A national postal operator is mechanising its parcel hubs. Crates, sacks and trays now lifted by hand must be taken from low conveyors and set on high racks, three shifts a day. It needs a floor-standing six-axis industrial robot arm, bought by tender over several years. The hubs' own fitters will grease it and change its parts with ordinary tools and a hoist.

The halls are indoors, at 5 to 40 °C, with paper dust, condensation and occasional splashes. A separate tender covers the controller, which feeds the motors at 400 V. Existing floor anchors and grippers stay in use.

If control of one of the first three axes fails at full speed and load, the arm itself must catch it. A trapped person must be freed by hand with the drives off, but an accidental touch must release nothing.

The maker is a small machine builder with machining, sheet-metal, welding, painting and assembly shops. Its suppliers include moulders, forges, foundries, gear cutters, hardeners, electronics assemblers and component dealers.

| Need | Target or limit |
|---|---|
| Volume | 150 a year |
| Payload with gripper | 65 kg, centred 150 mm in front of the tool face |
| Reach, column axis to wrist centre | 2,000 mm |
| Speed, axes 1 to 6 | 120, 100, 120, 180, 180, 250 °/s |
| Turn about the column | at least ±150° |
| Low pick, tool pointing down | tool face 300 mm above the floor, 1,500 mm out |
| High set-down, tool level | wrist centre 2,000 mm up, 1,000 mm out |
| Repeat position at full reach | within 0.5 mm |
| Mass of the arm | at most 650 kg |
| Base on the floor, plugs off | within 900 × 650 mm |
| Position kept without mains | 6 months |
| Floor anchors | four M20 on a 420 mm square |
| Tool face | ISO 9409-1-80-6-M8 |

# The design

**1. Start from the stretched arm**

The payload weighs 65 × 9.81 = 638 N. With the arm straight and level, it hangs 800 + 971 + 198 + 150 = 2,119 mm from axis 2, which makes 1.35 kNm. The links raise this to an estimated 2.8 kNm. Axis 3 holds about 1.2 kNm. Axis 5 holds 638 × 0.348 = 222 Nm, or about 235 Nm with the hand.

**2. Divide the reach**

Axis 2 stands 230 mm forward of the column and 610 mm up. The lower arm is 800 mm long. The forearm is 945 mm, on a line 225 mm above axis 3, so the box of motor 4 clears reducer 3. Reach is 230 + 800 + √(945² + 225²) = 2,001 mm. Straightening needs 77° at axis 3, which has 80°.

The low pick puts the lower arm 45° forward. The high set-down puts it almost upright, with the forearm raised 24°.

**3. Carry the weight with the drive**

A counterweight 400 mm behind axis 2 would need 2,770 / (9.81 × 0.4) = 706 kg, more than the whole arm may weigh. A parallel link adds pivots and restricts travel. One 3,136 Nm reducer holds the load without either.

The lower arm stands on one side only. A fork would need a second bearing and aligned bores. Here the elbow brings the load back to the centre plane, which passes between reducer 2's main bearings, so the load hardly tips them.

**4. Size six drives**

Cycloidal reducers bring their own main bearings. Each motor has a brake and an absolute encoder.

| Axis | Motor × ratio, Nm | Axis rated / peak, Nm | Holding, Nm | Motor rpm at full speed / at rated power |
|---|---|---|---|---|
| 1 | 28 × 124 = 3,470 | 2,550 / 6,370 | none | 2,480 / 1,500 |
| 2 | 35 × 153 = 5,360 | 3,100 / 7,800 | 2,770 | 2,550 / 1,500 |
| 3 | 14.3 × 141 = 2,020 | 1,550 / 3,900 | 1,220 | 2,820 / 2,000 |
| 4 | 4.9 × 93 = 455 | 360 / 1,050 | 235 | 2,790 / 2,920 |
| 5 | 3.2 × 101 = 324 | 245 / 612 | 235 | 3,040 / 2,980 |
| 6 | 2.4 × 81 = 194 | 150 / 460 | none | 3,380 / 2,980 |

Lifting at full speed, axis 2 takes 2,770 × 1.75 = 4.8 kW before losses, from a 5.5 kW motor. That leaves 12% for losses, and a cycloidal reducer can lose more, so the motor's short-time power must be checked against the lifting cycle. Five motors run above the speed of their rated power, so their suppliers must confirm the torque there.

**5. Keep the middle of axes 1 and 4 open for cables**

A motor in line with the joint would force the harness outside, where it wraps round the column. Motors 1 and 4 therefore sit beside hollow reducers and drive them through spur pairs. A guard tube with a 72 mm bore passes axis 1, and one with a 29 mm bore passes axis 4.

The spur pairs sit on the fast side, so the reducers divide their play. On axis 1, 0.15 mm at the 108.75 mm pitch radius becomes 0.15 / 108.75 / 35.6 × 2,000 = 0.08 mm at full reach. Centres 0.18 mm too wide raise it to 0.15 mm.

**6. Put motors 5 and 6 in the wrist**

Driving them from the elbow needs concentric shafts and bevel gears. That saves 6.3 kg at the wrist, or 6.3 × 9.81 × 1.77 = 109 Nm, under 4% of axis 2's rating. I accept the weight.

Motor 5 lies across the wrist, 182 mm behind its axis, and drives by a toothed belt. Motor 6 stands in the tilting body, in line with its reducer. The body hangs between reducer 5 and a ball bearing on a hollow trunnion, through which motor 6's leads enter.

**7. Let a cheap piece fold in a runaway**

- **Axis 1:** a peg under the turret meets a rubber buffer on an S355 block. The block's 32 × 32 mm neck bends at 32³ / 4 × 355 = 2.9 kNm, or about 26 kN on the peg, 113 mm from the block's foot. The drive's peak is 6,370 / 0.258 = 24.7 kN.
- **Axis 2:** the drive can push with 7,800 / 0.18 = 43 kN. The peg's 32 mm root folds at 32³ / 6 × 650 / 68 = 52 kN.
- **Axis 3:** the lugs are aluminium, so the peg has a 22 mm neck. It folds at 22³ / 6 × 650 / 37 = 31 kN, against a drive peak of 26 kN.

Loaded, none of them holds. Only the control keeps the drives to these peaks; when it fails, the motors can take three times their rated current. That pushes with up to 3 × 3,470 / 0.258 = 40 kN on axis 1 and, with the weight, (3 × 5,360 + 2,770) / 0.18 = 105 kN on axis 2 and (3 × 2,020 + 1,220) / 0.148 = 49 kN on axis 3. On axis 1, the payload swings at 2.09 × 2.35 = 4.9 m/s and adds ½ × 65 × 4.9² = 780 J. The block and both pegs must be stronger and take up the whole swing as they fold; their sizes, and the load on lugs, reducers and their screws, have to be worked out.

**8. Hold the joints by friction**

Pilots centre the reducers. One diamond pin clocks each output, and each case except those of reducers 1 and 4. At output 2, eighteen M10 screws of class 12.9, at about 48 kN each and a friction of 0.15, hold 48 × 0.15 × (6 × 65 + 12 × 86) = 10 kNm on degreased faces. The peak is 7.8 kNm.

**9. Route leads and release brakes from one panel**

Two sockets at the back of the base take power and signals. Corrugated conduits, 900 and 820 mm long, loop round axes 2 and 3. A rubber insert in the wrist's neck stops axis 4's twist before the plugs.

Six brake buttons lie in 17 mm wells, on a line that stays dead until a key switch on the cabinet is turned. The controller's tender must ask for that switch, and for 24 V with the drives off. Released, axis 2 can drop 2,770 / 2.119 = 1.3 kN at the load, too much to hold by hand. Motors 2 and 3 must get a hand drive that reaches their shafts past encoder and hood and turns the arm up or down against the closed brake, which must then prove its hold before the arm works again. Buttons 2 to 5 are only for an arm slung from the hoist. Two 2.4 Ah cells keep the encoders' position; six months take 0.2 mA × 4,380 h = 0.9 Ah.

**Making**

- Sand casting suits large hollow links at 150 a year. The base is grey iron, and the turret and lower arm are ductile iron. From the elbow outward, links and cast covers are A356 aluminium. Patterns have 1° of draft as a rule and 3 mm on most machined faces.
- Flat covers and plates are laser-cut steel. Small threads are made in jigs.
- The guard tubes, trunnion, seal ring, pegs and tool flange are turned steel.
- The spur gears are 16MnCr5, hobbed, case-hardened and ground.
- Foam gaskets go under the turret's sheet covers and the connector panel. Rubber ones go under the cast covers and the conduit plate.
- Motors, reducers, belt, bearings, seals and connectors are bought.

**Assembly and service**

1. Bolt reducer 1 under the turret, lower both on to the base, and screw the output from below.
2. Fit the guard tube, gland plate, motor 1 and top cover, then reducer 2 and motor 2.
3. Press the pegs into the lower arm and bolt it on.
4. Build the elbow with drives 3 and 4 on a bench, and bolt it to the arm.
5. Build the wrist and forearm on a bench, and bolt them to reducer 4.
6. Pull in and plug the harness, grease, close the covers and set the zeros.

Grease ports on axes 1 to 4 let new grease drive out the old. Reducers 5 and 6 are greased for life. The panel draws out with its leads on, to change the cells. Two M16 threads in the turret take the eyes that lift the robot.

**Check against the brief**

The model that follows lacks the stronger stops, the hand drive of motors 2 and 3, the puller threads in the lower arm's pegs and the screens in the turret's drains; all four hold up its release.

| Target | Verdict |
|---|---|
| 65 kg at 150 mm | To be tested; estimated holding torques are within every axis rating, but axis 5's 235 of 245 Nm is too close to count as shown |
| Reach | Met, 2,001 mm |
| Speeds | To be tested |
| Turn | Met, ±165° |
| Low pick, high set-down | Met; they need at most 45° of axis 2's 110°, 24° of axis 3's 80° and 33° of axis 5's 120° |
| Repeat position | To be tested; axis 1's gears use up to 0.15 mm |
| Mass | To be weighed; the budget is 520 kg, and an estimate from the pieces gives 578 kg |
| Base | Met, about 795 × 540 mm with the socket levers |
| Position memory | Met by calculation, 0.9 of 2.4 Ah per cell |
| Anchors, tool face, 400 V | Sizes met: four 22 mm holes on a 420 mm square, six M8 on an 80 mm circle, 400 V motors; the pull on the existing anchors has to be worked out, and their strength asked of the buyer |
| Runaway | Missed by calculation on axes 1 to 3; to be tested with stronger stops |
| Hand release | Missed until motors 2 and 3 have their hand drive, then to be tested with the cabinet; axes 2 to 5 can sink when released, so the arm must first be slung. An accidental touch does nothing with the key off, once the cabinet has that switch |
| Dust, splashes, 5 to 40 °C, three shifts | To be tested; the life of all reducers, and of the grease in 5 and 6, has to be worked out |
| Parts changed with ordinary tools | Missed for the lower arm's pegs until they can be drawn out; the rest to be tried by fitters |
| 150 a year | Processes suit it; not costed |

**Weak spots**

- Axis 5 has only 4% in hand when holding. This stays open: the hand's moment and the load cycle have to be worked out, and reducer 5 enlarged if they ask for more.
- The block of axis 1 and the pegs of axes 2 and 3 begin to yield before the drive's peak, so a hard push may leave a small set. The stronger ones must end this. After a crash, the bent peg or block is changed, but the lower arm's pegs sit in blind seats and still need a puller thread.
- Two open 9 mm drains let condensate out of the turret, and can let dust into its cable space. They must get fine screens.
- The neck screws lie inside the forearm tube, so the forearm is changed whole.
- Pilot seats over 100 mm must be gauged and corrected at the machine.

design.py (build123d, millimetres) builds the pieces and their assembly, and ends with product, the parts list, where each made piece names the folder of its shop programs. Its other words: bodies: what moves as one, the first standing still; joins: how the copies of a body hold; joints: a tree, each at 0 in the pose drawn; couples: gears, screws, belts and cables; cables: drawn only; order: each copy with the way it comes from, and how far; show: about six seconds of the product at work; stands: false if it is held, hung or bolted down; mounted: what a wall, door or bench holds; in_place: wound, tied or threaded where it sits; yearly: how many are made in a year; spec: the ratings, loads, sizes and flows of such a product; drives: what moves each axis; tools: tool points with their payload. Part 1 of 5:

FILE: design.py
"""A six-axis industrial robot, 2000 mm reach, 65 kg payload.

Every link is drawn with x forward, y to the robot's left and z up, about its own joint.
"""

import math
from dataclasses import dataclass, replace
from functools import cache

from build123d import *


# ---------------------------------------------------------------- axes
SHOULDER_X, SHOULDER_Z = 230, 610  # axis 2 from axis 1 and the floor
ARM_LENGTH = 800  # axis 2 to axis 3
ELBOW_RISE = 225  # axis 3 to axis 4
FOREARM_LENGTH = 945  # axis 3 to axis 5, along axis 4
FLANGE_REACH = 198  # axis 5 to the tool's face
LEAN = 43.5  # the lower arm leans back; the forearm is level and the flange looks down
AXIS_2_RANGE, AXIS_3_RANGE, OVERRUN = (-80, 110), 80, 3  # from upright and from square; the hard stops lie so far beyond

DRAFT = 1  # of the sand castings
STOCK = 3  # left on cast faces that are machined
PLAY, TURNED_PLAY = 0.04, 0.08  # come off a ground pilot and a turned one
LEAD_IN = 0.5
PIN_END_PLAY = 0.4  # over the head of a seated pin
SHEET = 3.04  # 11 gauge
PLATE, THICK_PLATE, HEAVY_PLATE = 4.76, 6.35, 9.53  # 3/16, 1/4 and 3/8 inch
FOAM, FOAM_SET, RUBBER, RUBBER_SET = 3, 2, 1, 0.8  # gaskets, free and squeezed

# ---------------------------------------------------------------- base
DRUM_R, DRUM_BOTTOM, DRUM_TOP = 231, 10, 192
FOOT_REACH, FOOT_T, FOOT_ROOT, FOOT_TIP, FOOT_RIB = 332, 28, 77, 57, 12
FOOT_ANGLES, FOOT_STEP_R, FOOT_STEP_H = (45, 135, 225, 315), 250, 36
BOX_BACK, BOX_HALF, BOX_TOP, BOX_STEP = -487, 121, 184, 156
BOX_FLOOR = 23

# ---------------------------------------------------------------- turret
RIM_R, RIM_BOTTOM, RIM_TOP = 245, 195, 242
TUB_NEAR, TUB_WAIST, TUB_FAR = -170, -66, 195
TUB_BACK, TUB_BOTTOM, TUB_TOP, TUB_WALL = -354, 200, 463, 13
TUB_SLOPE = ((TUB_BACK, 325), (-255, TUB_TOP))  # the rear cover lies here
TUB_NOSE = ((-94, TUB_TOP), (35, 386))  # the slope that clears the lower arm
DECK_Z = 470  # the top cover lies here
RING_R, UPRIGHT_T, LUG_TOP = 155, 108, 809
PEG_R, PEG_D, PEG_L, PEG_BOSS_TOP = 258, 30, 29, 229
BELLY_R = 170  # the round wall under the ledge
# The robot is lifted with axis 2 at 15 degrees forward and axis 3 right down, by two DIN 580 M16 eyes of 700 kg each
EYE_SPOTS, EYE_BOSS = ((212, 19), (98, 19)), 38  # their threads in the lugs

# ---------------------------------------------------------------- lower arm
ARM_IN, ARM_PARTING, ARM_EDGE, ARM_OUT, ARM_WALL = -88, -94, -157, -195, 11
ARM_WIDTHS = ((0, 118), (230, 106), (446, 94), (640, 87), (ARM_LENGTH, 89))  # along the arm, half its width
HUB_2_R, HUB_3_R = 127, 93
HUB_2_FLOOR, HUB_3_FLOOR, HUB_2_STEP_R, HUB_2_STEP = -132, -142, 101, 3

# ---------------------------------------------------------------- stops of axes 2 and 3: a buffered peg on the arm runs between two lugs
PEG_2_R, PEG_3_R, PEG_2_L, PEG_3_L = 180, 148, 84, 58  # from their axes, and from the arm's face
ARM_PEG_Z = PEG_2_R, ARM_LENGTH - PEG_3_R
STOP_SLEEVE_D, STOP_SLEEVE_L, STOP_LUG_T = 56, 32, 40
STOP_2_LUG, STOP_2_Y = (157, 194), -32  # their inner and outer radius, and how far they stand out
STOP_3_LUG, STOP_3_Y = (121, 168), -56
STOP_2_ROOTS, STOP_3_ROOT = (46, 24), 20  # how far back the lugs' roots reach
STOP_2_RIB, STOP_3_RIB = 85, 70  # these lead the blow from the rear lugs into the walls
STOP_2_SWING = [AXIS_2_RANGE[k] + s * (OVERRUN + math.degrees(math.asin(STOP_SLEEVE_D / 2 / PEG_2_R))) for k, s in enumerate((-1, 1))]  # the lugs' faces
STOP_3_SWING = AXIS_3_RANGE + OVERRUN + math.degrees(math.asin(STOP_SLEEVE_D / 2 / PEG_3_R))

# ---------------------------------------------------------------- elbow
WEB_NEAR, WEB_FAR, WEB_R, WEB_RIB = -30, 76, 115, 11
CASE_BACK, CASE_FRONT, CASE_HALF, CASE_TOP, CASE_BOTTOM = 7, 209, 112, 374, 168
BARREL_R, BARREL_FACE = 111, 272
PAD_X, PAD_Z, PAD_Y, PAD_W, PAD_H = 97, 212, -117, 90, 82  # the conduit plate
ELBOW_COVER_T, ELBOW_COVER_BOTTOM = 27, 232
HOOD_Y, HOOD_DEPTH, HOOD_FLANGE_T = 78, 140, 6  # the cover of motor 3
HOOD_FACED = 5.5  # its flange under the screws' heads
ELBOW_EYE_X = 169

# ---------------------------------------------------------------- forearm and wrist
TUBE_BACK, TUBE_LENGTH, TUBE_R0, TUBE_R1 = 310, 315, 63, 57.5
COLLAR_R, COLLAR_T, GUSSETS = 94, 14, 8
GUSSET_ROWS = ((COLLAR_T - 2, 92, 9.5, 4.5), (80, 60, 6, 4))  # height, reach, and half the width at the root and at the back
COLLAR_FACED = 12  # under the screws' heads
ZERO_4_R = 119  # the ears for the zero pin of axis 4
NECK_X = TUBE_BACK + TUBE_LENGTH - FOREARM_LENGTH  # from axis 5
CHEEK_R, THROAT_X = 78, -130
NEAR_OUT, NEAR_IN, NEAR_BOSS, FAR_IN, FAR_OUT = -128, -74, -61, 76, 94
COVER_RIM, COVER_FRONT_R, COVER_REAR_R, COVER_LENGTH = 8, 60, 39, 195
BELT_COVER_H, CABLE_COVER_H = 28, 20
TILT_NEAR, TILT_FAR = -59, 74
TILT_HALF_X, TILT_HALF_Y, TILT_TOP, TILT_R, TILT_FACE, TILT_BOSS_R = 68, 52, 78, 70, -121, 58
TILT_SEAM_Z, TILT_BLEND = -110, 8
SEAL_RING_R, SEAL_RING_T = 62, 22
FLANGE_R, FLANGE_NECK_R = 56, 47

# ---------------------------------------------------------------- where the links stand
ROBOT = Rot(0, 0, -90)
ARM = ROBOT * Pos(SHOULDER_X, 0, SHOULDER_Z) * Rot(0, -LEAN, 0)
ELBOW = ARM * Pos(0, 0, ARM_LENGTH) * Rot(0, LEAN, 0)
WRIST = ELBOW * Pos(FOREARM_LENGTH, 0, ELBOW_RISE)
UP, DOWN = Rot(0, 0, 0), Rot(180, 0, 0)  # each turns a part's own z that way
NEAR, FAR = Rot(90, 0, 0), Rot(-90, 0, 0)
FORWARD, BACKWARD = Rot(0, 90, 0), Rot(0, -90, 0)
ON_END = (Align.CENTER, Align.CENTER, Align.MIN)


# ================================================================ sketches and plain features
def level(z):
    """The plane for (x, y) outlines at height z."""
    return Plane.XY.offset(z)


def side(y):
    """The plane for (x, z) outlines at y; it looks to the near side."""
    return Plane.XZ.offset(-y)


def across(x):
    """The plane for (y, z) outlines at x; it looks forward."""
    return Plane.YZ.offset(x)


def polar(r, angle):
    return r * math.cos(math.radians(angle)), r * math.sin(math.radians(angle))


def circle_of(pcd, count, start=0):
    return tuple(polar(pcd / 2, start + 360 * k / count) for k in range(count))


def both(*spots):
    """The spots and their mirror images across the first axis."""
    return tuple((u, s * v) for u, v in spots for s in (1, -1))


def joined(turns):
    """The face inside arcs (start, middle, end) that straight lines join; a sharp corner has no middle."""
    edges = []
    for (start, middle, end), following in zip(turns, turns[1:] + turns[:1]):
        if middle is not None:
            edges.append(Edge.make_three_point_arc(start, middle, end))
        edges.append(Edge.make_line(end, following[0]))
    face = Face(Wire(edges))
    return face if face.normal_at().Z > 0 else joined([turn[::-1] for turn in turns[::-1]])


def outline(*corners):
    """The face inside the corners (u, v) or (u, v, radius)."""
    turns = []
    for before, (u, v, *radius), after in zip(corners[-1:] + corners, corners, corners[1:] + corners[:1]):
        p = Vector(u, v)
        a, b = (Vector(before[:2]) - p).normalized(), (Vector(after[:2]) - p).normalized()
        half, r = math.radians(a.get_angle(b)) / 2, sum(radius)
        turns.append((p + a * (r / math.tan(half)), p + (a + b).normalized() * (r / math.sin(half) - r), p + b * (r / math.tan(half))) if r else (p, None, p))
    return joined(turns)


def oblong(u0, u1, v0, v1, r=0):
    return outline((u0, v0, r), (u1, v0, r), (u1, v1, r), (u0, v1, r))


def disc(r, u=0, v=0):
    return Face(Wire.make_circle(r, Plane((u, v, 0))))


def band(*circles, inset=0):
    """The face inside a string round the circles (u, v, radius), which are listed anticlockwise."""
    normals = [math.degrees(math.atan2(b[1] - a[1], b[0] - a[0]) - math.acos((a[2] - b[2]) / math.dist(a[:2], b[:2]))) for a, b in zip(circles, circles[1:] + circles[:1])]
    return joined([tuple(Vector(u, v) + Vector(polar(r - inset, a)) for a in (start, start + (end - start) % 360 / 2, end)) for (u, v, r), start, end in zip(circles, normals[-1:] + normals, normals)])


def stop_lug(angle, way, inner, outer, rib=0):
    """A lug of the side view, about its axis: its face looks against the way (1 or -1) of turning, at this angle from +z toward +x. A rib slopes on behind it."""
    return Rot(0, 0, -angle) * outline((0, inner, 4), (way * (STOP_LUG_T + rib), inner, 4), (way * STOP_LUG_T, outer, 4), (0, outer, 4))


def prism(face, plane, length, draft=0, edge=0, bevel=0):
    """The face drawn out along the plane's normal (against it, if length is negative), with draft and a rounded or bevelled far edge."""
    with BuildPart() as body:
        extrude(face, amount=abs(length), taper=draft)
        if edge:
            fillet(body.faces().sort_by(Axis.Z)[-1].edges(), edge)
        if bevel:
            chamfer(body.faces().sort_by(Axis.Z)[-1].edges(), bevel)
    return plane.location * (body.part if length > 0 else body.part.mirror(Plane.XY))


def parted(face, plane, ahead, behind, draft=DRAFT, **ends):
    """A prism with draft both ways from the mould's parting."""
    with BuildPart() as body:
        add([prism(face, plane, ahead, draft, **ends), prism(face, plane, -behind, draft, **ends)])
    return body.part


def turned(*corners):
    """A solid of revolution about z, from its corners (radius, z) or (radius, z, corner radius)."""
    with BuildPart() as body:
        revolve(Plane.XZ * outline(*corners), Axis.Z)
    return body.part


def rod(r, z0, z1):
    return Solid.make_cylinder(r, z1 - z0, level(z0))


def common(a, b):
    with BuildPart() as body:
        add(a)
        add(b, mode=Mode.INTERSECT)
    return body.part


def less(a, *cuts):
    with BuildPart() as body:
        add(a)
        add(list(cuts), mode=Mode.SUBTRACT)
    return body.part


# ================================================================ holes, seats and rings of screws
PITCH = {3: 0.5, 4: 0.7, 5: 0.8, 6: 1, 8: 1.25, 10: 1.5, 12: 1.75, 16: 2}
TAP_DRILL = {3: 2.5, 4: 3.3, 5: 4.2, 6: 5, 8: 6.8, 10: 8.5, 12: 10.2, 16: 14}
CLEARANCE = {3: 3.4, 4: 4.5, 5: 5.5, 6: 6.6, 8: 9, 10: 11, 12: 13}
HEAD = {3: 5.5, 4: 7, 5: 8.5, 6: 10, 8: 13, 10: 16, 12: 18}  # ISO 4762
HEX_KEY = {3: 2.5, 4: 3, 5: 4, 6: 5, 8: 6, 10: 8, 12: 10}
COUNTERBORE = {4: 8, 5: 9.5, 6: 11, 8: 14.5, 10: 17.5, 12: 20}
WASHER, WASHER_T = {6: 12, 8: 16}, 1.6  # ISO 10673
DRILL_POINT = 0.3  # length of a 118 degree point, in diameters


@dataclass(frozen=True)
class Hole:
    """A drilled hole. Its place is the mouth, with z out of the metal."""

    at: Location
    d: float
    depth: float
    tap: float = 0
    pitch: float = 0
    thread: float = 0  # depth
    sink_d: float = 0
    sink: float = 0
    reamed: bool = False
    lead_in: float = 0

    @property
    def mouth(self):
        return self.sink_d if self.sink else self.tap or self.d

    def solid(self):
        steps = [(self.sink_d, self.sink)] * bool(self.sink) + [(self.tap, self.thread)] * bool(self.tap) + [(self.d, self.depth)]
        corners, z = [(0, 0)], 0
        for d, depth in steps:
            corners += [(d / 2, -z), (d / 2, -depth)]
            z = depth
        if self.lead_in:
            corners[1:2] = [(self.mouth / 2 + self.lead_in, 0), (self.mouth / 2, -self.lead_in)]
        return self.at * turned(*corners, (0, -z - DRILL_POINT * self.d))


def tapped(at, m, thread, pitch=0, **more):
    pitch = pitch or PITCH[m]
    return Hole(at, TAP_DRILL[m] if pitch == PITCH.get(m) else m - pitch, round(thread + 2 * pitch + 0.5), m, pitch, thread, **more)


@dataclass(frozen=True)
class Seat:
    """A machined round seat with a flat floor, H7 where it takes a pilot. Its place is the mouth, with z out of the metal."""

    at: Location
    d: float
    depth: float
    lead_in: float = LEAD_IN

    def solid(self):
        r, c = self.d / 2, self.lead_in
        return self.at * (turned((0, 0), (r + c, 0), (r, -c), (r, -self.depth), (0, -self.depth)) if c else rod(r, -self.depth, 0))


@dataclass(frozen=True)
class Facing:
    """A machined face: all that stands above its place, within the area, comes off."""

    at: Location
    area: Face
    height: float = 9

    def solid(self):
        return prism(self.area, Plane(self.at), self.height)


NOTCH_W = 6.35


def zero_notch(at, depth):
    """A zero mark for a 1/4 inch key: a slot that runs out along its place's x, from the round end of its floor."""
    return Facing(at, band((0, 0, NOTCH_W / 2), (30, 0, NOTCH_W / 2)), depth)


class Pattern:
    def on(self, place):
        return replace(self, at=place * self.at)

    def within(self, place):
        return self.on(place.inverse())


@dataclass(frozen=True)
class Dowels(Pattern):
    """Hardened dowels that share a joint's torque with its screws. They are pressed so deep into the piece below their place, and slide into the piece above.

    Beside a pilot stands a diamond pin: its lands bear round the axis, and its flats look along the radius, so that the pilot alone centres the joint.
    A seated pin is driven down on a ledge in its hole, over a pocket for the air, and a like ledge stands just above its head: it can't walk either way.
    """

    d: int
    length: int
    at: Location
    spots: tuple
    pressed: float
    diamond: bool = True
    seated: bool = False

    @property
    def head(self):  # the length of a diamond pin that is relieved
        return (self.length - self.pressed) * self.diamond

    def ledged(self, holes, ledge):
        return [replace(h, d=self.d / 2, sink_d=h.d, sink=ledge) for h in holes] if self.seated else holes

    def tight(self, wall=0):
        return self.ledged([Hole(self.at * Pos(u, v), self.d - 0.02, max(self.pressed + 1, wall + 2), reamed=True) for u, v in self.spots], self.pressed)

    def sliding(self, wall=0):
        holes = [Hole(self.at * Pos(u, v) * DOWN, self.d + 0.03, max(self.length - self.pressed, wall) + 2, reamed=True, lead_in=LEAD_IN) for u, v in self.spots]
        return self.ledged(holes, self.head + PIN_END_PLAY)

    def places(self):
        return [self.at * Pos(u, v, -self.pressed) * Rot(0, 0, math.degrees(math.atan2(v, u))) for u, v in self.spots]


@dataclass(frozen=True)
class Bolts(Pattern):
    """Cap screws through a joint, set with threadlocker. Its place is the joint's face, with z toward the heads, which bear grip above it, sink below the surface."""

    m: int
    length: int
    at: Location
    spots: tuple
    grip: float
    sink: float = 0
    washer: float = 0  # the thickness of a captive one

    def clear(self):
        top = self.grip + self.sink
        return [Hole(self.at * Pos(u, v, top), CLEARANCE[self.m], top + 1, sink_d=COUNTERBORE.get(self.m), sink=self.sink) for u, v in self.spots]

    def threads(self, wall=0):
        """Blind, or tapped right through a wall so thick, where no grease lies behind it."""
        depth = max(self.length - self.grip - self.washer + 1.5 * PITCH[self.m] + 0.5, wall + 2.2 * PITCH[self.m])
        return [tapped(self.at * Pos(u, v), self.m, math.ceil(depth)) for u, v in self.spots]

    def places(self):
        return [self.at * Pos(u, v, self.grip) for u, v in self.spots]


def machine(*features):
    """Takes faces, seats and holes off the part that is being built."""
    add([f.solid() for f in features], mode=Mode.SUBTRACT)


# ================================================================ bought drives, each with its shaft or output along +z
@dataclass(frozen=True)
class Motor:
    """An AC servo motor with brake, shaft seal and absolute encoder. z = 0 is its flange's face; its power socket looks along +y."""

    name: str
    frame: float
    flange: float
    length: float
    pilot: float
    pcd: float
    m: int
    shaft: float
    shaft_l: float
    cap_r: float
    cap_l: float
    kg: float
    socket: float = 0  # depth of the power socket on the frame
    ribs: tuple = ()
    step: float = 0  # by which the brake's housing is narrower than the frame

    @property
    def notch(self):  # the corners are cut away beyond this, for the screws
        return self.pcd / math.sqrt(8) - HEAD[self.m] / 2 - 1

    @property
    def corner(self):
        return self.pcd / 2 + HEAD[self.m] / 2 + 1

    def bolts(self, at, length):
        return Bolts(self.m, length, at * DOWN, circle_of(self.pcd, 4, 45), self.flange)

    @property
    def large(self):
        return bool(self.socket)

    @property
    def brake_l(self):
        return round(self.length / 5)

    @property
    def power_socket(self):  # on the frame of a large motor, on the encoder's cap of a small one
        return Pos(0, self.frame / 2, -self.socket) * FAR if self.large else Pos(-11, self.cap_r / 2, -self.length - self.cap_l / 2) * FAR

    @property
    def encoder_socket(self):
        return Pos(-0.75 * self.cap_r, 0, -self.length - self.cap_l / 2) * BACKWARD if self.large else Pos(22, 0) * self.power_socket


MOTOR_1 = Motor("AC servo motor 180 frame, 4.4 kW, 28 N m, 400 V 16 A, with 24 V brake and absolute encoder", 180, 18, 271, 114.3, 200, 12, 35, 65, 40, 24, 27, 245)
MOTOR_2 = Motor("AC servo motor 220 frame, 5.5 kW, 35 N m, 400 V 20 A, with 24 V brake and absolute encoder", 217, 22, 168, 200, 235, 12, 42, 65, 56, 62, 30, 84, (37, 46, 55, 64), 8)
MOTOR_3 = Motor("AC servo motor 150 frame, 3 kW, 14.3 N m, 400 V 10 A, with 24 V brake and absolute encoder", 150, 15, 136, 130, 165, 10, 28, 55, 42, 32, 14, 80)
MOTOR_4 = Motor("AC servo motor 100 frame, 1.5 kW, 4.9 N m, 400 V 4.7 A, with 24 V brake and absolute encoder", 100, 10, 142, 80, 115, 6, 19, 42, 34, 26, 6)
MOTOR_5 = Motor("AC servo motor 80 frame, 1 kW, 3.2 N m, 400 V 3.3 A, with 24 V brake and absolute encoder", 80, 8, 122, 70, 90, 5, 19, 34, 28, 25, 3.5)
MOTOR_6 = Motor("AC servo motor 80 frame, 750 W, 2.4 N m, 400 V 2.5 A, with 24 V brake and absolute encoder", 80, 8, 97, 70, 90, 5, 19, 34, 28, 25, 2.8)
KEYS = {14: (5, 2.3), 19: (6, 2.8), 28: (8, 3.3), 35: (10, 3.3), 42: (12, 3.3)}  # DIN 6885: by shaft, the key's width and the depth in the hub


@dataclass(frozen=True)
class Reducer:
    """A two-stage cycloidal reducer. z = 0 is its output face; the other sizes along z are depths below it."""

    name: str
    ratio: float
    output_d: float
    case_d: float
    case_front: float
    flange_d: float
    flange_front: float
    flange_back: float
    pilot_d: float
    length: float
    input_d: float
    case_m: int
    case_spots: tuple
    output_m: int
    output_spots: tuple
    seal: float  # radial height of its own lip seal
    kg: float

    def case_bolts(self, at, length, more=0, sink=0):
        return Bolts(self.case_m, length, at * Pos(0, 0, -self.flange_back), self.case_spots, self.flange_back - self.flange_front + more, sink)

    def output_bolts(self, at, length, grip, sink=0, washer=0):
        return Bolts(self.output_m, length, at, self.output_spots, grip, sink, washer)

    @property
    def race(self):  # the section of its two main bearings
        return round(self.output_d / 14)

    @property
    def carrier_l(self):  # a reducer without a seal of its own is closed at the rear
        return self.length - (1 if self.seal else 7)

    @property
    def races(self):  # depths at which the main bearings end
        return round(0.32 * self.length) + 1 + self.race, self.carrier_l - 4


HUB_2_SPOTS = tuple(polar(r, group + a) for group in (30, 150, 270) for r, a in ((65, -10), (65, 10), (86, -21), (86, -7), (86, 7), (86, 21)))
HUB_3_SPOTS = both((48, 17), (48, 51), (-48, 17), (-48, 51))
REDUCER_1 = Reducer("hollow cycloidal reducer 260, 35.6 to 1, 2550 N m, bore 84", 35.6, 290, 350, 10, 416, 74, 99, 360, 107, 110, 12, circle_of(388, 12, 15), 12, circle_of(250, 12, 15), 15, 66)
REDUCER_2 = Reducer("cycloidal reducer 320, 153 to 1, 3136 N m", 153, 210, 2 * HUB_2_R, 5, 298, 92, 114, 250, 132, 60, 10, circle_of(280, 12, 15), 10, HUB_2_SPOTS, 15, 43)
REDUCER_3 = Reducer("cycloidal reducer 160, 141 to 1, 1568 N m", 141, 160, 2 * HUB_3_R, 5, 226, 40, 62, 186, 100, 44, 8, circle_of(208, 12, 15), 12, HUB_3_SPOTS, 9, 20)
REDUCER_4 = Reducer("hollow cycloidal reducer 50, 32.5 to 1, 490 N m, bore 38", 32.5, 166, 184, 5, 2 * BARREL_R, 17, 41, 182, 77, 60, 8, circle_of(202, 12, 15), 8, circle_of(150, GUSSETS, 22.5), 6, 14)
WRIST_SEAL_OD, WRIST_SEAL_DEPTH = 100, 15  # reducers 5 and 6 have a pilot in front, which centres the bore of their lip seal
REDUCER_6 = Reducer("cycloidal reducer 25, 81 to 1, 245 N m", 81, 80, WRIST_SEAL_OD - PLAY, 16, 136, 20, 39, 102, 67, 30, 5, circle_of(112, 8, 22.5), 6, circle_of(64, 12, 15), 0, 3.8)
REDUCER_5 = replace(REDUCER_6, name="cycloidal reducer 25 for a pulley, with a sealed input shaft on two ball bearings, 81 to 1, 245 N m", input_d=17)
INPUT_BEARING_OD, INPUT_BEARING_B, INPUT_BEARINGS, INPUT_SEAL_OD, INPUT_SEAL_W = 40, 12, (26, 58), 30, 5  # 6203, and the depths at which they end
O_RING, GUARD_RING = 2.5, 2  # cords

# Spur pairs and the belt
MODULE_1, PINION_1_TEETH, GEAR_1_TEETH, GEAR_1_T = 2.5, 25, 87, 22
MODULE_4, PINION_4_TEETH, GEAR_4_TEETH, GEAR_4_T = 1.5, 28, 80, 15
BACKLASH = 0.075  # off each wheel: a pair runs free until its centres close by 0.2, and pilots, seats and set-ups add up to 0.18 at the worst
GEAR_RECESS, PINION_GAP = 3, 6
MOTOR_1_OFFSET, MOTOR_1_ANGLE = MODULE_1 * (PINION_1_TEETH + GEAR_1_TEETH) / 2, 155
MOTOR_4_OFFSET = MODULE_4 * (PINION_4_TEETH + GEAR_4_TEETH) / 2
BELT_PITCH, BELT_TEETH, BELT_W, BELT_CENTRES, PULLEY_TEETH = 5, 100, 15, 182.44, (24, 30)  # HTD 5M
PULLEY_Y, PULLEY_HUB, PULLEY_FACE = -125, 7, 16.5
PULLEY_R = [n * BELT_PITCH / math.tau for n in PULLEY_TEETH]
BELT_SLANT = math.asin((PULLEY_R[0] - PULLEY_R[1]) / BELT_CENTRES)
BELT_RUN = BELT_CENTRES * math.cos(BELT_SLANT)
PULLEY_PHASE = [90 - math.degrees(BELT_SLANT + s / r) for s, r in zip((BELT_PITCH / 2, (BELT_PITCH / 2 - BELT_RUN) % BELT_PITCH), PULLEY_R)]

# Where the drives sit, each in the frame of the link that carries its case
DECK_TOP, DECK_UNDER, GEAR_ROOM_TOP, MOTOR_1_Z, MOTOR_2_Y, MOTOR_3_Y, MOTOR_4_X = 100, 72, 232, 270, 76, 40, 158
PILOT = 4  # depth to which an output sits in its link
ADAPTER_T = 13
SHOULDER = Pos(SHOULDER_X, 0, SHOULDER_Z)
AXIS_4 = Pos(0, 0, ELBOW_RISE)
R1_AT = Pos(0, 0, DECK_TOP - PILOT) * DOWN
R2_AT = SHOULDER * Pos(0, ARM_IN - PILOT, 0) * NEAR
R3_AT = Pos(0, ARM_IN - PILOT, 0) * NEAR
R4_AT = AXIS_4 * Pos(TUBE_BACK + 3, 0, 0) * FORWARD
R5_AT = Pos(0, TILT_NEAR + 2, 0) * FAR
R6_AT = Pos(0, 0, TILT_FACE - REDUCER_6.flange_back) * Rot(0, 180, 0)
HUB_2_AT, HUB_3_AT = R3_AT, Pos(0, 0, ARM_LENGTH) * R3_AT  # the outputs of reducers 2 and 3, on the arm
M1_AT = Rot(0, 0, MOTOR_1_ANGLE) * Pos(MOTOR_1_OFFSET, 0, MOTOR_1_Z) * DOWN
M2_AT = SHOULDER * Pos(0, MOTOR_2_Y, 0) * NEAR
M3_AT = Pos(0, MOTOR_3_Y, 0) * NEAR
M4_AT = AXIS_4 * Pos(MOTOR_4_X, 0, MOTOR_4_OFFSET) * FORWARD * Rot(0, 0, 180)
MOTOR_PLATE_AT = Pos(-BELT_CENTRES, NEAR_OUT + 12, 0) * NEAR
M5_AT = MOTOR_PLATE_AT * Rot(0, 0, 90)
ADAPTER_AT = R6_AT * Pos(0, 0, -REDUCER_6.length) * DOWN
M6_AT = R6_AT * Pos(0, 0, -REDUCER_6.length - ADAPTER_T)
INPUT_1_END, INPUT_4_END = 112, 117  # below the output face
INPUT_1_AT, INPUT_4_AT = R1_AT * Rot(0, 0, -MOTOR_1_ANGLE), R4_AT * Rot(0, 0, 180 / GEAR_4_TEETH)
GEAR_1_AT = INPUT_1_AT * Pos(0, 0, GEAR_RECESS - INPUT_1_END) * DOWN
GEAR_4_AT = INPUT_4_AT * Pos(0, 0, GEAR_RECESS - INPUT_4_END) * DOWN
PULLEY_AT = [Pos(x, PULLEY_Y, 0) * NEAR * Rot(0, 0, phase) for x, phase in zip((-BELT_CENTRES, 0), PULLEY_PHASE)]

# Where covers and fittings sit: each cover lies on a gasket, and the gasket on a face
ON_FOAM, ON_RUBBER = Pos(0, 0, FOAM_SET), Pos(0, 0, RUBBER_SET)
PANEL_FACE = Plane((BOX_BACK, 0, 0), (0, -1, 0), (-1, 0, 0)).location  # y is the height above the floor
SLOPE = Vector(TUB_SLOPE[1]) - Vector(TUB_SLOPE[0])
HATCH_FACE = Plane((TUB_SLOPE[0][0], 0, TUB_SLOPE[0][1]), (SLOPE.X, 0, SLOPE.Y), (-SLOPE.Y, 0, SLOPE.X)).location  # x runs up the slope
DECK_FACE = Pos(0, 0, DECK_Z)
HOOD_FACE = Pos(0, HOOD_Y, 0) * FAR * Rot(0, 0, 180)
ELBOW_COVER_FACE = Plane((CASE_BACK, 0, 0), (0, -1, 0), (-1, 0, 0)).location
PAD_FACE = Pos(PAD_X, PAD_Y, PAD_Z) * NEAR
NEAR_CHEEK, FAR_CHEEK = Pos(0, NEAR_OUT, 0) * NEAR, Pos(0, FAR_OUT, 0) * FAR
PANEL_AT, HATCH_AT, DECK_AT = (face * ON_FOAM for face in (PANEL_FACE, HATCH_FACE, DECK_FACE))
HOOD_AT, ELBOW_COVER_AT, PAD_AT, BELT_COVER_AT, CABLE_COVER_AT = (face * ON_RUBBER for face in (HOOD_FACE, ELBOW_COVER_FACE, PAD_FACE, NEAR_CHEEK, FAR_CHEEK))
NOSE = (Vector(TUB_NOSE[1]) - Vector(TUB_NOSE[0])).normalized()
PORT_AT = Plane((TUB_NOSE[0][0], 0, TUB_NOSE[0][1]), (NOSE.X, 0, NOSE.Y), (-NOSE.Y, 0, NOSE.X)).location * Pos(72, -116, -STOCK)
GLAND_AT = Pos(-299, TUB_NEAR, 262) * NEAR
TUBE_AT = AXIS_4 * Pos(TUBE_BACK, 0, 0) * FORWARD
NECK_AT = Pos(NECK_X, 0, 0) * BACKWARD
TRUNNION_T = 5  # its flange
TRUNNION_AT = Pos(0, FAR_OUT - TRUNNION_T, 0) * FAR
STOP_AT, STOP_H = Pos(-PEG_R, 0, BOX_STEP + STOCK), 32
STOP_BACK, STOP_ROOT, STOP_FRONT = -145, -107, 20  # along the stop block: its foot, its neck and its head
STOP_FOOT, STOP_NECK, STOP_HALF = 73, 16, 22  # half their widths
GUARD_1_AT, GUARD_4_AT = Pos(0, 0, DECK_UNDER), R4_AT * Pos(0, 0, -11) * DOWN
SEAL_RING_AT = R6_AT * Pos(0, 0, -REDUCER_6.flange_front)
BUSH_D, DECK_BUSH = 45, (22, 138)  # for the leads of motors 1 and 2
FITTING_HOLE, FITTING_T, FITTING_SPOTS = 40, 6, both((0, 31))  # the flanged fittings of the harness's two conduits
DECK_FITTING = DECK_AT * Pos(20, 56, SHEET)
ARM_FITTING_Z = 250, 560
ARM_FITTINGS = [Pos(0, ARM_IN, z) * FAR * Rot(0, 0, turn) for z, turn in zip(ARM_FITTING_Z, (215, 160))]  # each looks back and away from its axis
ELBOW_FITTING = Pos(-99, 28, 160) * BACKWARD
ARM_PEGS = [Pos(0, ARM_IN, z) * FAR for z in ARM_PEG_Z]
SOCKET_PLACES, SOCKET_SPANS = (Pos(36, 52), Pos(-72, 72) * Rot(0, 0, 90)), (130, 83)  # power and signals: sizes 24 B and 10 B
BUTTON_PITCH, BUTTONS_AT = 22, Pos(33, 156)  # brake release
BUTTON_SPOTS = tuple((BUTTON_PITCH * (2.5 - k), 0) for k in range(6))
BOARD_W, BOARD_H, BOARD_T, STANDOFF_L = 130, 46, 1.6, 12
BOARD_SPOTS = both((BOARD_W / 2 - 5, BOARD_H / 2 - 5), (5 - BOARD_W / 2, BOARD_H / 2 - 5))
BOARD_AT = Pos(35, 112, PLATE - STANDOFF_L) * Rot(0, 180, 0)  # on the panel
BATTERY_AT = Pos(-72, 144) * Rot(0, 180, 0)  # on the panel
EARTH_AT = Pos(-325, 92, BOX_STEP - 1)
BASE_BOND_AT, ARM_BOND_AT = Pos(-85, -52, DECK_UNDER) * DOWN * Rot(0, 0, 180), Pos(36, HUB_2_FLOOR - HUB_2_STEP + 1, 114) * NEAR * Rot(0, 0, 100)  # earth points on bare metal
EARTH_BAR_AT, EARTH_BAR_FOOT = Pos(36, 79) * Rot(0, 180, 0), 3  # on the panel
BASE_CLIP_D, WRIST_CLIP_D, CLIP_T, CLIP_LINING = 36, 8, 1, 1.5
BASE_CLIP_REACH, WRIST_CLIP_REACH = 32, 12  # from their screws to the cables
COIL_R, COIL_TURNS, COIL_END_Y = 27.5, 4.25, 101  # the loop of motor 6 in the trunnion
BASE_CLIP_AT, WRIST_CLIP_AT = Pos(-250, 0, BOX_FLOOR) * Rot(0, 0, 180), Pos(-66, FAR_OUT, -22) * FAR * Rot(0, 0, 180)
HAND_CLIP_AT = Pos(COIL_R - WRIST_CLIP_REACH, 47, 0) * FAR * Rot(0, 0, -90)  # on a ledge in the tilting body
COUPLER_AT, COUPLER_FOOT = Pos(-130, FAR_OUT, 0) * FAR, 3  # under the cable cover

# Grease goes in at a reducer's motor side and comes out through its carrier, or the other way on axis 2. The ways, on the output faces
GREASE_WAY_1, GREASE_WAY_2, GREASE_WAY_3, GREASE_WAY_4 = R1_AT * Pos(0, -115), HUB_2_AT * Pos(8, 52), HUB_3_AT * Pos(22, -44), R4_AT * Rot(0, 0, 56) * Pos(72, 0)

OUTPUT_1_BOLTS = REDUCER_1.output_bolts(R1_AT, 45, DECK_TOP - PILOT - DECK_UNDER)
GUARD_1_BOLTS = Bolts(5, 16, GUARD_1_AT * DOWN, circle_of(96, 4, 45), 6)
BOTTOM_BOLTS = Bolts(5, 12, Pos(0, 0, DRUM_BOTTOM + 4) * DOWN, circle_of(424, 8, 22.5), SHEET)
PANEL_BOLTS = Bolts(5, 16, PANEL_FACE, tuple((s * 112, v) for v in (22, 97, 172) for s in (1, -1)), FOAM_SET + PLATE)
SOCKET_HOLES = {span: both((span / 2, 16), (-span / 2, 16)) for span in SOCKET_SPANS}
SOCKET_BOLTS = Bolts(4, 8, PANEL_AT * Pos(0, 0, PLATE), tuple(tuple((at * Pos(spot)).position)[:2] for at, span in zip(SOCKET_PLACES, SOCKET_SPANS) for spot in SOCKET_HOLES[span]), 4)
BUTTON_GUARD_BOLTS = Bolts(4, 14, PANEL_AT * BUTTONS_AT * Pos(0, 0, PLATE), ((-69, 0), (69, 0)), HEAVY_PLATE)
BOARD_BOLTS = Bolts(3, 6, PANEL_AT * BOARD_AT, BOARD_SPOTS, BOARD_T)
BATTERY_BOLTS = Bolts(3, 6, PANEL_AT * BATTERY_AT, both((0, 21)), 2)
EARTH_BAR_BOLTS = Bolts(4, 8, PANEL_AT * EARTH_BAR_AT, ((-52, 0), (52, 0)), EARTH_BAR_FOOT)
EARTH_BOLTS = Bolts(8, 12, EARTH_AT, ((0, 0),), 1.6)
BASE_BOND_BOLTS, ARM_BOND_BOLTS = (Bolts(6, 10, at, ((0, 0),), 1) for at in (BASE_BOND_AT, ARM_BOND_AT))
BASE_CLIP_BOLTS = Bolts(6, 12, BASE_CLIP_AT, ((0, 0),), 2 * CLIP_T)
WRIST_CLIP_BOLTS, HAND_CLIP_BOLTS = Bolts(4, 8, WRIST_CLIP_AT, ((0, 0),), CLIP_T), Bolts(4, 6, HAND_CLIP_AT, ((0, 0),), CLIP_T)
COUPLER_BOLTS = Bolts(4, 10, COUPLER_AT, both((0, 21)), COUPLER_FOOT)
STOP_BOLTS = Bolts(10, 40, STOP_AT * Pos((STOP_BACK + STOP_ROOT) / 2, 0), both((0, 16), (0, 38)), 21, STOP_H - 21)
CASE_1_BOLTS = REDUCER_1.case_bolts(R1_AT, 45)
GEAR_1_BOLTS = Bolts(6, 20, GEAR_1_AT * Pos(0, 0, GEAR_RECESS), circle_of(97, 8), 12, GEAR_1_T - GEAR_RECESS - 12)
MOTOR_1_BOLTS = MOTOR_1.bolts(M1_AT, 35)
DECK_BOLTS = Bolts(5, 12, DECK_FACE, ((-236, -48), (-236, 172), (-30, -54)), FOAM_SET + SHEET)
GLAND_PLATE_BOLTS = replace(DECK_BOLTS, spots=((54, -54), (54, 62), (54, 178), (-120, 180)))
HATCH_BOLTS = Bolts(5, 12, HATCH_FACE, tuple((u, v) for u in (14, SLOPE.length - 16) for v in (-153, 12, 177)), FOAM_SET + SHEET)
DECK_FITTING_BOLTS = Bolts(5, 10, DECK_FITTING, FITTING_SPOTS, FITTING_T)
LOWER_FITTING_BOLTS, UPPER_FITTING_BOLTS, ELBOW_FITTING_BOLTS = (Bolts(5, 16, at, FITTING_SPOTS, FITTING_T) for at in (*ARM_FITTINGS, ELBOW_FITTING))
CASE_2_BOLTS = REDUCER_2.case_bolts(R2_AT, 40)
MOTOR_2_BOLTS = MOTOR_2.bolts(M2_AT, 40)
INPUT_2_BOLTS = Bolts(10, 45, M2_AT * Pos(0, 0, MOTOR_2.shaft_l), ((0, 0),), 27)
OUTPUT_2_BOLTS = REDUCER_2.output_bolts(HUB_2_AT, 45, 29, ARM_IN - PILOT - HUB_2_FLOOR - 29)
OUTPUT_3_BOLTS = REDUCER_3.output_bolts(HUB_3_AT, 55, 37, ARM_IN - PILOT - HUB_3_FLOOR - 37)
CASE_3_BOLTS = REDUCER_3.case_bolts(R3_AT, 40)
MOTOR_3_BOLTS = MOTOR_3.bolts(M3_AT, 30)
INPUT_3_BOLTS = Bolts(8, 40, M3_AT * Pos(0, 0, MOTOR_3.shaft_l), ((0, 0),), 25)
HOOD_BOLTS = Bolts(5, 16, HOOD_FACE, tuple((s * u, v) for u, v in ((66, -85), (104, -12), (74, 140)) for s in (1, -1)), RUBBER_SET + HOOD_FACED)
CASE_4_BOLTS = REDUCER_4.case_bolts(R4_AT, 40)
GEAR_4_BOLTS = Bolts(4, 16, GEAR_4_AT * Pos(0, 0, GEAR_RECESS), circle_of(49, 6), 7.5, GEAR_4_T - GEAR_RECESS - 7.5)
MOTOR_4_BOLTS = MOTOR_4.bolts(M4_AT, 20)
ELBOW_COVER_BOLTS = Bolts(5, 30, ELBOW_COVER_FACE, tuple((s * 101, v) for v in (246, 326) for s in (1, -1)), RUBBER_SET + 20, ELBOW_COVER_T - 20)
PAD_BOLTS = Bolts(5, 14, PAD_FACE, both((37, 33), (-37, 33)), RUBBER_SET + PLATE)
GUARD_4_BOLTS = Bolts(4, 12, GUARD_4_AT * DOWN, circle_of(50, 4, 45), 5)
OUTPUT_4_BOLTS = REDUCER_4.output_bolts(R4_AT, 25, COLLAR_FACED - 3, washer=WASHER_T)
NECK_BOLTS = Bolts(8, 35, NECK_AT * Pos(0, 0, -PILOT), circle_of(78, 8, 22.5), 18, washer=WASHER_T)
CASE_5_BOLTS = Bolts(5, 30, R5_AT * Pos(0, 0, -REDUCER_5.flange_front) * DOWN, REDUCER_5.case_spots, REDUCER_5.flange_back - REDUCER_5.flange_front)
MOTOR_5_BOLTS = MOTOR_5.bolts(M5_AT, 14)
MOTOR_PLATE_BOLTS = Bolts(5, 16, MOTOR_PLATE_AT, both((24, 49), (54, 48)), THICK_PLATE)
TRUNNION_BOLTS = Bolts(4, 14, TRUNNION_AT, circle_of(95, 4, 45), TRUNNION_T)
COVER_SPOTS = ((72, 0), *both((-34, 70), (-125, 67), (-238, 31)))
BELT_COVER_BOLTS = Bolts(4, 12, NEAR_CHEEK, COVER_SPOTS, RUBBER_SET + 4, COVER_RIM - 4)
CABLE_COVER_BOLTS = replace(BELT_COVER_BOLTS, at=FAR_CHEEK)
OUTPUT_5_BOLTS = REDUCER_5.output_bolts(R5_AT, 20, 8.5, washer=WASHER_T)
CASE_6_BOLTS = REDUCER_6.case_bolts(R6_AT, 45, 16, SEAL_RING_T - 16)
ADAPTER_BOLTS = Bolts(5, 16, ADAPTER_AT, circle_of(86, 4), 7.5, ADAPTER_T - 7.5)
MOTOR_6_BOLTS = MOTOR_6.bolts(M6_AT, 16)
INPUT_6_BOLTS = Bolts(5, 25, M6_AT * Pos(0, 0, MOTOR_6.shaft_l), ((0, 0),), 15)
FLANGE_T = FLANGE_REACH + R6_AT.position.Z
OUTPUT_6_BOLTS = REDUCER_6.output_bolts(R6_AT, 40, 28, FLANGE_T - 28)

# Dowels. Each joint of a reducer is centred by its pilot and, but for the cases of reducers 1 and 4, clocked by one diamond pin. Its screws alone hold the drive's peak,
# and with the pin an emergency stop at five times the reducer's rated torque
STOP_DOWELS = Dowels(12, 40, STOP_BOLTS.at, both((0, 58)), 17, diamond=False)
OUTPUT_1_DOWELS = Dowels(12, 30, R1_AT, ((125, 0),), 16)
CASE_2_DOWELS = Dowels(10, 30, CASE_2_BOLTS.at, ((140, 0),), 16, seated=True)
OUTPUT_2_DOWELS = Dowels(16, 40, HUB_2_AT, ((0, 86),), 24)
OUTPUT_3_DOWELS = Dowels(16, 40, HUB_3_AT, ((0, 62),), 24)
CASE_3_DOWELS = Dowels(8, 24, CASE_3_BOLTS.at, ((0, 104),), 14, seated=True)
OUTPUT_4_DOWELS = Dowels(6, 16, R4_AT, (polar(75, 124),), 9)
NECK_DOWELS = Dowels(8, 24, NECK_BOLTS.at, circle_of(78, 2), 14, diamond=False)
CASE_5_DOWELS = Dowels(6, 20, CASE_5_BOLTS.at, ((0, 56),), 11, seated=True)
OUTPUT_5_DOWELS = Dowels(5, 16, R5_AT * DOWN, ((32, 0),), 7, seated=True)  # reducers 5 and 6 are closed at the rear, so their outputs' pins are pressed into the links
CASE_6_DOWELS = Dowels(6, 20, CASE_6_BOLTS.at, ((58, 0),), 12, seated=True)
OUTPUT_6_DOWELS = Dowels(5, 16, R6_AT * DOWN, ((-32, 0),), 8, seated=True)
SEAL_RING_DOWELS = Dowels(5, 12, SEAL_RING_AT * DOWN, ((0, 56),), 8, seated=True)


# ================================================================ the castings, as their patterns shape them
def grown(line, by):
    """A line of the side view, moved to its left."""
    (x0, z0), (x1, z1) = line
    step = Vector(z0 - z1, x1 - x0).normalized() * by
    return (x0 + step.X, z0 + step.Y), (x1 + step.X, z1 + step.Y)


@cache
def base_body():
    root = DRUM_R - 31
    with BuildPart() as foot:
        plan = outline((root, -FOOT_ROOT), (FOOT_REACH, -FOOT_TIP, 12), (FOOT_REACH, FOOT_TIP, 12), (root, FOOT_ROOT))
        add(parted(plan, level(DRUM_BOTTOM), 75, DRUM_BOTTOM + STOCK, 2))
        extrude(side(100) * outline((root - 5, 98), (FOOT_REACH - 30, FOOT_T), (FOOT_REACH + 5, FOOT_T), (FOOT_REACH + 5, 98)), amount=200, mode=Mode.SUBTRACT)
        between_ribs = outline((root - 5, FOOT_RIB - FOOT_ROOT), (FOOT_REACH + 5, FOOT_RIB - FOOT_TIP), (FOOT_REACH + 5, FOOT_TIP - FOOT_RIB), (root - 5, FOOT_ROOT - FOOT_RIB))
        add(prism(between_ribs, level(FOOT_T + 70), -70, 2), mode=Mode.SUBTRACT)
        add(prism(oblong(root, FOOT_STEP_R, 12 - FOOT_ROOT, FOOT_ROOT - 12), level(FOOT_T - 2), FOOT_STEP_H - FOOT_T + 2, 5, edge=2))
    with BuildPart() as base:
        add(prism(oblong(BOX_BACK - 5.5, -150, -BOX_HALF, BOX_HALF, 6), level(DRUM_BOTTOM), BOX_TOP - DRUM_BOTTOM, DRAFT, edge=2))
        extrude(side(150) * outline((-400, BOX_TOP + 5), (-370, BOX_STEP, 8), (-100, BOX_STEP), (-100, BOX_TOP + 5)), amount=300, mode=Mode.SUBTRACT)
        stop_top = STOP_AT * Pos(0, 0, STOCK)  # the seat of the stop block's foot
        add(prism(oblong(STOP_BACK - 10, 0, -STOP_FOOT - 10, STOP_FOOT + 10, 10), Plane(stop_top).offset(30), -30, 2), mode=Mode.SUBTRACT)
        add(prism(oblong(STOP_BACK, STOP_ROOT + 4, -STOP_FOOT, STOP_FOOT, 4), Plane(stop_top).offset(-10), 10, 2))
        add(prism(disc(DRUM_R), level(DRUM_BOTTOM), DRUM_TOP - DRUM_BOTTOM, DRAFT, edge=2))
        with PolarLocations(0, len(FOOT_ANGLES), FOOT_ANGLES[0]):
            add(foot.part)
    return base.part


def buttress():
    """It flares out on to the rim, and its foot blends into the dome."""
    foot = RIM_TOP - 6
    flare = outline((0, foot), (0, 450), (-52, 450), (-54, 380, 150), (-120, 268, 12), (-120, foot))
    with BuildPart() as rib:
        add(common(prism(outline((116, 230), (200, 230), (200, 445, 12), (150, 445, 12), (150, 300, 60), (116, 268)), side(0), 130, DRAFT), prism(flare, across(100), 110)))
        fillet([e for e in rib.edges() if e.bounding_box().max.Y < -45 and e.center().X > 190 and e.center().Z > foot + 1], 7)
    return rib.part

@cache
def turret_body():
    low, high = grown(TUB_SLOPE, 2 * STOCK)
    back = [(TUB_BACK, TUB_BOTTOM, 8), (TUB_BACK, low[1] + 7, 8), (high[0] - 2.5, TUB_TOP, 8)]
    underside = parted(oblong(-300, 300, RIM_BOTTOM - 5.5, 400), side(0), 260, 260)
    with BuildPart() as turret:
        # rim, with the seat of reducer 1 under it and the dome of the gear room on it
        add(common(turned((0, 180), (211, 180), (228, RIM_BOTTOM + 2), (RIM_R, RIM_BOTTOM + 4, 2), (RIM_R, RIM_TOP - 2, 4), (206, RIM_TOP + 4, 5), (200, 270, 18), (0, 300)), underside))
        # tub round motor 1, stepped back on the near side for the lower arm
        add(prism(outline(*back, (175, TUB_TOP, 12), (175, 236, 8), (-190, 236), (-190, TUB_BOTTOM, 8)), side(0), -135, DRAFT, edge=4))
        add(prism(outline(*back, (70, TUB_TOP, 12), (70, 236, 8), (-190, 236), (-190, TUB_BOTTOM, 8)), side(0), -TUB_FAR, DRAFT, edge=4))
        add(prism(outline(*back, (*TUB_NOSE[0], 8), (*TUB_NOSE[1], 8), (35, 318, 8), (-112, 318, 4), (-112, TUB_BOTTOM, 8)), side(0), -TUB_NEAR, DRAFT, edge=4))
        add(prism(oblong(-200, 175, 236, TUB_TOP, 12), side(0), -TUB_WAIST, DRAFT, edge=4))
        add(common(prism(oblong(-160, 165, 238, 340, 8), side(0), 130, DRAFT), prism(outline((-170, 5), (-170, -120), (50, -122, 220), (170, -56), (170, 5)), level(230), 120)))
        add(common(prism(outline((0, 318, 8), (175, 318), (175, 392), (0, 380)), side(0), 180, DRAFT), rod(BELLY_R, 300, 420)))
        add(prism(outline((10, 320, 5), (10, 384, 5), (170, 412, 5), (170, 394, 5), (60, 372)), side(0), 79, 3, edge=2))  # ledge
        add(parted(oblong(-252, 66, 445, DECK_Z + 7, 8), side(0), 63, 190))  # seat of the top cover
        # upright with the shoulder ring, its buttress, lugs and the boss of the stop peg
        add(prism(band((SHOULDER_X, SHOULDER_Z, RING_R), (83, TUB_BOTTOM + 8, 8), (230, TUB_BOTTOM + 8, 8), (323, 503, 50)), side(0), -UPRIGHT_T, DRAFT, edge=4))
        add(buttress())
        add(prism(outline((158, 745), (184, 758, 12), (184, LUG_TOP + STOCK, 2), (258, LUG_TOP + STOCK, 2), (258, 762, 12), (286, 752), (230, 700)), side(0), -22, 2))
        add(prism(outline((78, 640), (150, 700), (154, 744), (130, 728, 10), (130, LUG_TOP + STOCK, 2), (78, LUG_TOP + STOCK, 2)), side(0), -22, 2))
        for x, _ in EYE_SPOTS:  # bosses behind the lugs
            add(prism(oblong(x - EYE_BOSS / 2, x + EYE_BOSS / 2, 756, LUG_TOP + STOCK - 0.5, 2), side(0), -EYE_BOSS, 2))
        for angle, way, rib, depth in zip(STOP_2_SWING, (-1, 1), (STOP_2_RIB, 0), STOP_2_ROOTS):  # stops of axis 2
            lug, root = (Pos(SHOULDER_X, SHOULDER_Z) * stop_lug(angle, way, inner, STOP_2_LUG[1], behind) for inner, behind in ((STOP_2_LUG[0], rib / 2), (RING_R - 10, rib)))
            add([prism(lug, side(0), -STOP_2_Y, DRAFT, edge=2), prism(root, side(0), -depth, DRAFT, edge=2)])
        add(common(parted(oblong(215, PEG_R + 20, 180, PEG_BOSS_TOP, 4), side(0), 24, 24, edge=2), underside))
    return turret.part


def arm_section(z, half, inner, outer, edge, corner):
    """The lower arm's eight sides: broad bevels outside, small ones inside."""
    lean = (inner - corner - edge) * math.tan(math.radians(DRAFT))
    right = [(half - corner, inner), (half, inner - corner), (half - lean, edge), (half - lean - (edge - outer), outer)]
    return level(z) * outline(*right, *[(-x, y) for x, y in right[::-1]])


@cache
def arm_body():
    face = ARM_IN - 2
    with BuildPart() as arm:
        loft([arm_section(z, half, face, ARM_OUT, ARM_EDGE, face - ARM_PARTING) for z, half in ARM_WIDTHS])
        shield = band((0, 0, HUB_2_R), (50, 130, 32), (-50, 130, 32))
        add(parted(shield, side(ARM_PARTING), ARM_PARTING - ARM_OUT - 1, ARM_IN + STOCK - ARM_PARTING))
        add(parted(disc(HUB_3_R, 0, ARM_LENGTH), side(ARM_PARTING), 68, ARM_IN + STOCK - ARM_PARTING))
        # the outer face falls toward both ends
        for slope in (((-164, -135), (ARM_OUT - 1, 135), (-210, 135), (-210, -135)), ((ARM_OUT - 1, 480), (-187, 700, 400), (-150, 900), (-210, 900), (-210, 480))):
            extrude(across(-150) * outline(*slope), amount=300, mode=Mode.SUBTRACT)
        add(prism(oblong(-36, 26, 180, 198, 5), side(ARM_OUT + 4), 6, 10))  # pad for a dress pack's bracket
        for peg, fitting in zip(ARM_PEG_Z, ARM_FITTING_Z):  # pads for the stop pegs and the conduits' fittings
            add(prism(band((0, peg, 30), (0, fitting, 42)), side(face - 2), face - 2 - ARM_IN - STOCK, 5))
        for z in (0, ARM_LENGTH):  # reliefs, so that the hubs bear round their screws
            add(prism(disc(36, 0, z), side(ARM_IN + STOCK), 9, 5), mode=Mode.SUBTRACT)
    return arm.part


def case_section(inset=0, bottom=None):
    """The box behind axis 4, seen from the front, from the height bottom up."""
    half, top = CASE_HALF - inset, CASE_TOP - inset
    roof = [(half, top - 36 + inset / 2, 10), (half - 38 + inset / 2, top - 1, 10), (0, top + 1), (38 - half - inset / 2, top - 1, 10), (-half, top - 36 + inset / 2, 10)]
    if bottom:
        return outline((-half, bottom, 6), (half, bottom, 6), *roof)
    return outline((-half, CASE_BOTTOM + inset / 2, 8), (-20, 117 + 1.2 * inset), (70 - inset, 119 + inset), (70 - inset, CASE_BOTTOM - 2 + inset), (half, CASE_BOTTOM + inset, 6), *roof)


ZERO_3_SPOT = polar(PEG_3_R, LEAN - 90)  # opposite the elbow's stop peg


def elbow_lugs(inner, rib=0):
    """The rear one, with its rib, and the front one, which stands on a rib of the web."""
    return [stop_lug(180 + way * STOP_3_SWING, way, inner, STOP_3_LUG[1], behind) for way, behind in ((1, rib), (-1, 0))]


@cache
def elbow_body():
    with BuildPart() as elbow:
        add(common(prism(case_section(), across(-10), 240), parted(oblong(CASE_BACK + 2, CASE_FRONT, 100, 400), side(0), 120, 120)))
        add(common(prism(case_section(bottom=ELBOW_COVER_BOTTOM), across(-10), 24), parted(oblong(CASE_BACK - 5, 40, 100, 400), side(0), 120, 120)))  # seat of the rear cover
        add(common(Pos(190, 0, ELBOW_RISE) * FORWARD * rod(BARREL_R, 0, 100), parted(oblong(180, BARREL_FACE + 5, 100, 350), side(0), 120, 120)))
        web = band((0, 0, WEB_R + 1), (218, 125, 8), (200, 195, 8), (-92, 197, 8))
        add(parted(web, side(0), -WEB_NEAR - 3, WEB_FAR))
        add(prism(band((0, 0, WEB_R - 1), (74, 148, 14), (-74, 148, 14)), side(0), -HOOD_Y - STOCK, DRAFT))  # seat of the motor hood
        add(prism(disc(WEB_R - 1), side(0), STOCK - WEB_NEAR, DRAFT))  # seat of reducer 3
        add(parted(oblong(248, 267, 320, 376, 3), side(0), 38, 38, edge=1.5))  # lug on the barrel
        add(common(Pos(CASE_FRONT - 3, 0, ELBOW_RISE) * FORWARD * turned((0, 0), (BARREL_R + 16, 0), (BARREL_R - 0.5, 3, 12), (BARREL_R - 0.5, 20), (0, 20)), prism(case_section(4, ELBOW_RISE + 30), across(200), 40)))  # blend of box and barrel
        add(prism(oblong(248, 267, ELBOW_RISE - 11, ELBOW_RISE + 11, 3), side(90), 90 - ZERO_4_R - 9, DRAFT, edge=2))  # ear for the zero pin of axis 4
        add(prism(band((*ZERO_3_SPOT, 12), (*polar(WEB_R - 20, LEAN - 90), 22)), side(0), -WEB_NEAR - STOCK, DRAFT))  # ear for the zero pin of axis 3
        for lug, root in zip(elbow_lugs(STOP_3_LUG[0], STOP_3_RIB / 2), elbow_lugs(WEB_R - 15, STOP_3_RIB)):  # stops of axis 3
            add([prism(lug, side(0), -STOP_3_Y, DRAFT, edge=2), parted(root, side(0), -WEB_NEAR - STOCK, STOP_3_ROOT)])
        add(parted(oblong(140, 182, CASE_TOP - 10, CASE_TOP + 10, 3), side(0), 20, 20, edge=1.5))  # boss for a lifting eye
        add(prism(oblong(PAD_X - PAD_W / 2, PAD_X + PAD_W / 2, PAD_Z - PAD_H / 2, PAD_Z + PAD_H / 2, 5), side(-100), -100 - PAD_Y + STOCK, DRAFT))
    return elbow.part


def gusset():
    """A rib between collar and tube, with a round back."""
    with BuildPart() as rib:
        loft([level(z) * outline((52, -root), (reach, -tip, tip - 0.5), (reach, tip, tip - 0.5), (52, root)) for z, reach, root, tip in GUSSET_ROWS])
    return rib.part


@cache
def tube_body():
    with BuildPart() as tube:
        add(turned((0, -STOCK), (COLLAR_R + 0.3, -STOCK), (COLLAR_R, COLLAR_T, 2), (TUBE_R0, COLLAR_T, 4), (TUBE_R1, TUBE_LENGTH + 4 + STOCK), (0, TUBE_LENGTH + 4 + STOCK)))
        with PolarLocations(0, GUSSETS):
            add(gusset())
        add(prism(outline((-34, -84), (-19, -92, 14), (-19, -126, 4), (19, -126, 4), (19, -92, 14), (34, -84), (0, -70)), level(-STOCK), COLLAR_FACED + STOCK, DRAFT))  # lug
        add(prism(band((0, ZERO_4_R, 9), (0, 80, 16)), level(-STOCK), COLLAR_FACED + STOCK, DRAFT))  # ear for the zero pin
    return tube.part


def oval(x, y0, y1, half, fullness):
    """A section across the wrist: an ellipse at a fullness of 2, squarer above."""
    spots = [polar(1, 15 * k) for k in range(24)]
    scales = [(abs(c) ** fullness + abs(s) ** fullness) ** (-1 / fullness) for c, s in spots]
    return Face(Wire(Edge.make_spline([Vector(x, (y0 + y1) / 2 + (y1 - y0) / 2 * c * f, half * s * f) for (c, s), f in zip(spots, scales)], periodic=True, parameters=list(range(25)))))


WRIST_ROWS = ((NECK_X - 6, -58, 58, 58, 2), (-285, -68, 64, 57, 2.2), (-245, -94, 82, 57, 2.8), (-205, -112, 88, 62, 3.6), (-165, -116, 89, 68, 4), (-124, -116, 89, 74, 4))
CHEEK = ((0, 0, CHEEK_R), (-108, 17, 60), (-228, 28, 21), (-228, -28, 21), (-108, -17, 60))


@cache
def wrist_body():
    with BuildPart() as wrist:
        loft([oval(*row) for row in WRIST_ROWS])
        add(parted(oblong(NECK_X - 4, THROAT_X, -150, 150), level(0), 90, 90), mode=Mode.INTERSECT)
        for y0, y1, shape in ((NEAR_OUT - 4, NEAR_IN, band(*CHEEK)), (FAR_IN, FAR_OUT + 4, band(*CHEEK)), (NEAR_IN - 10, NEAR_BOSS, disc(CHEEK_R - 1))):
            add(common(prism(shape, side(y1 + 5), y1 - y0 + 10), parted(oblong(-270, 100, y0, y1), level(0), 90, 90)))
    return wrist.part
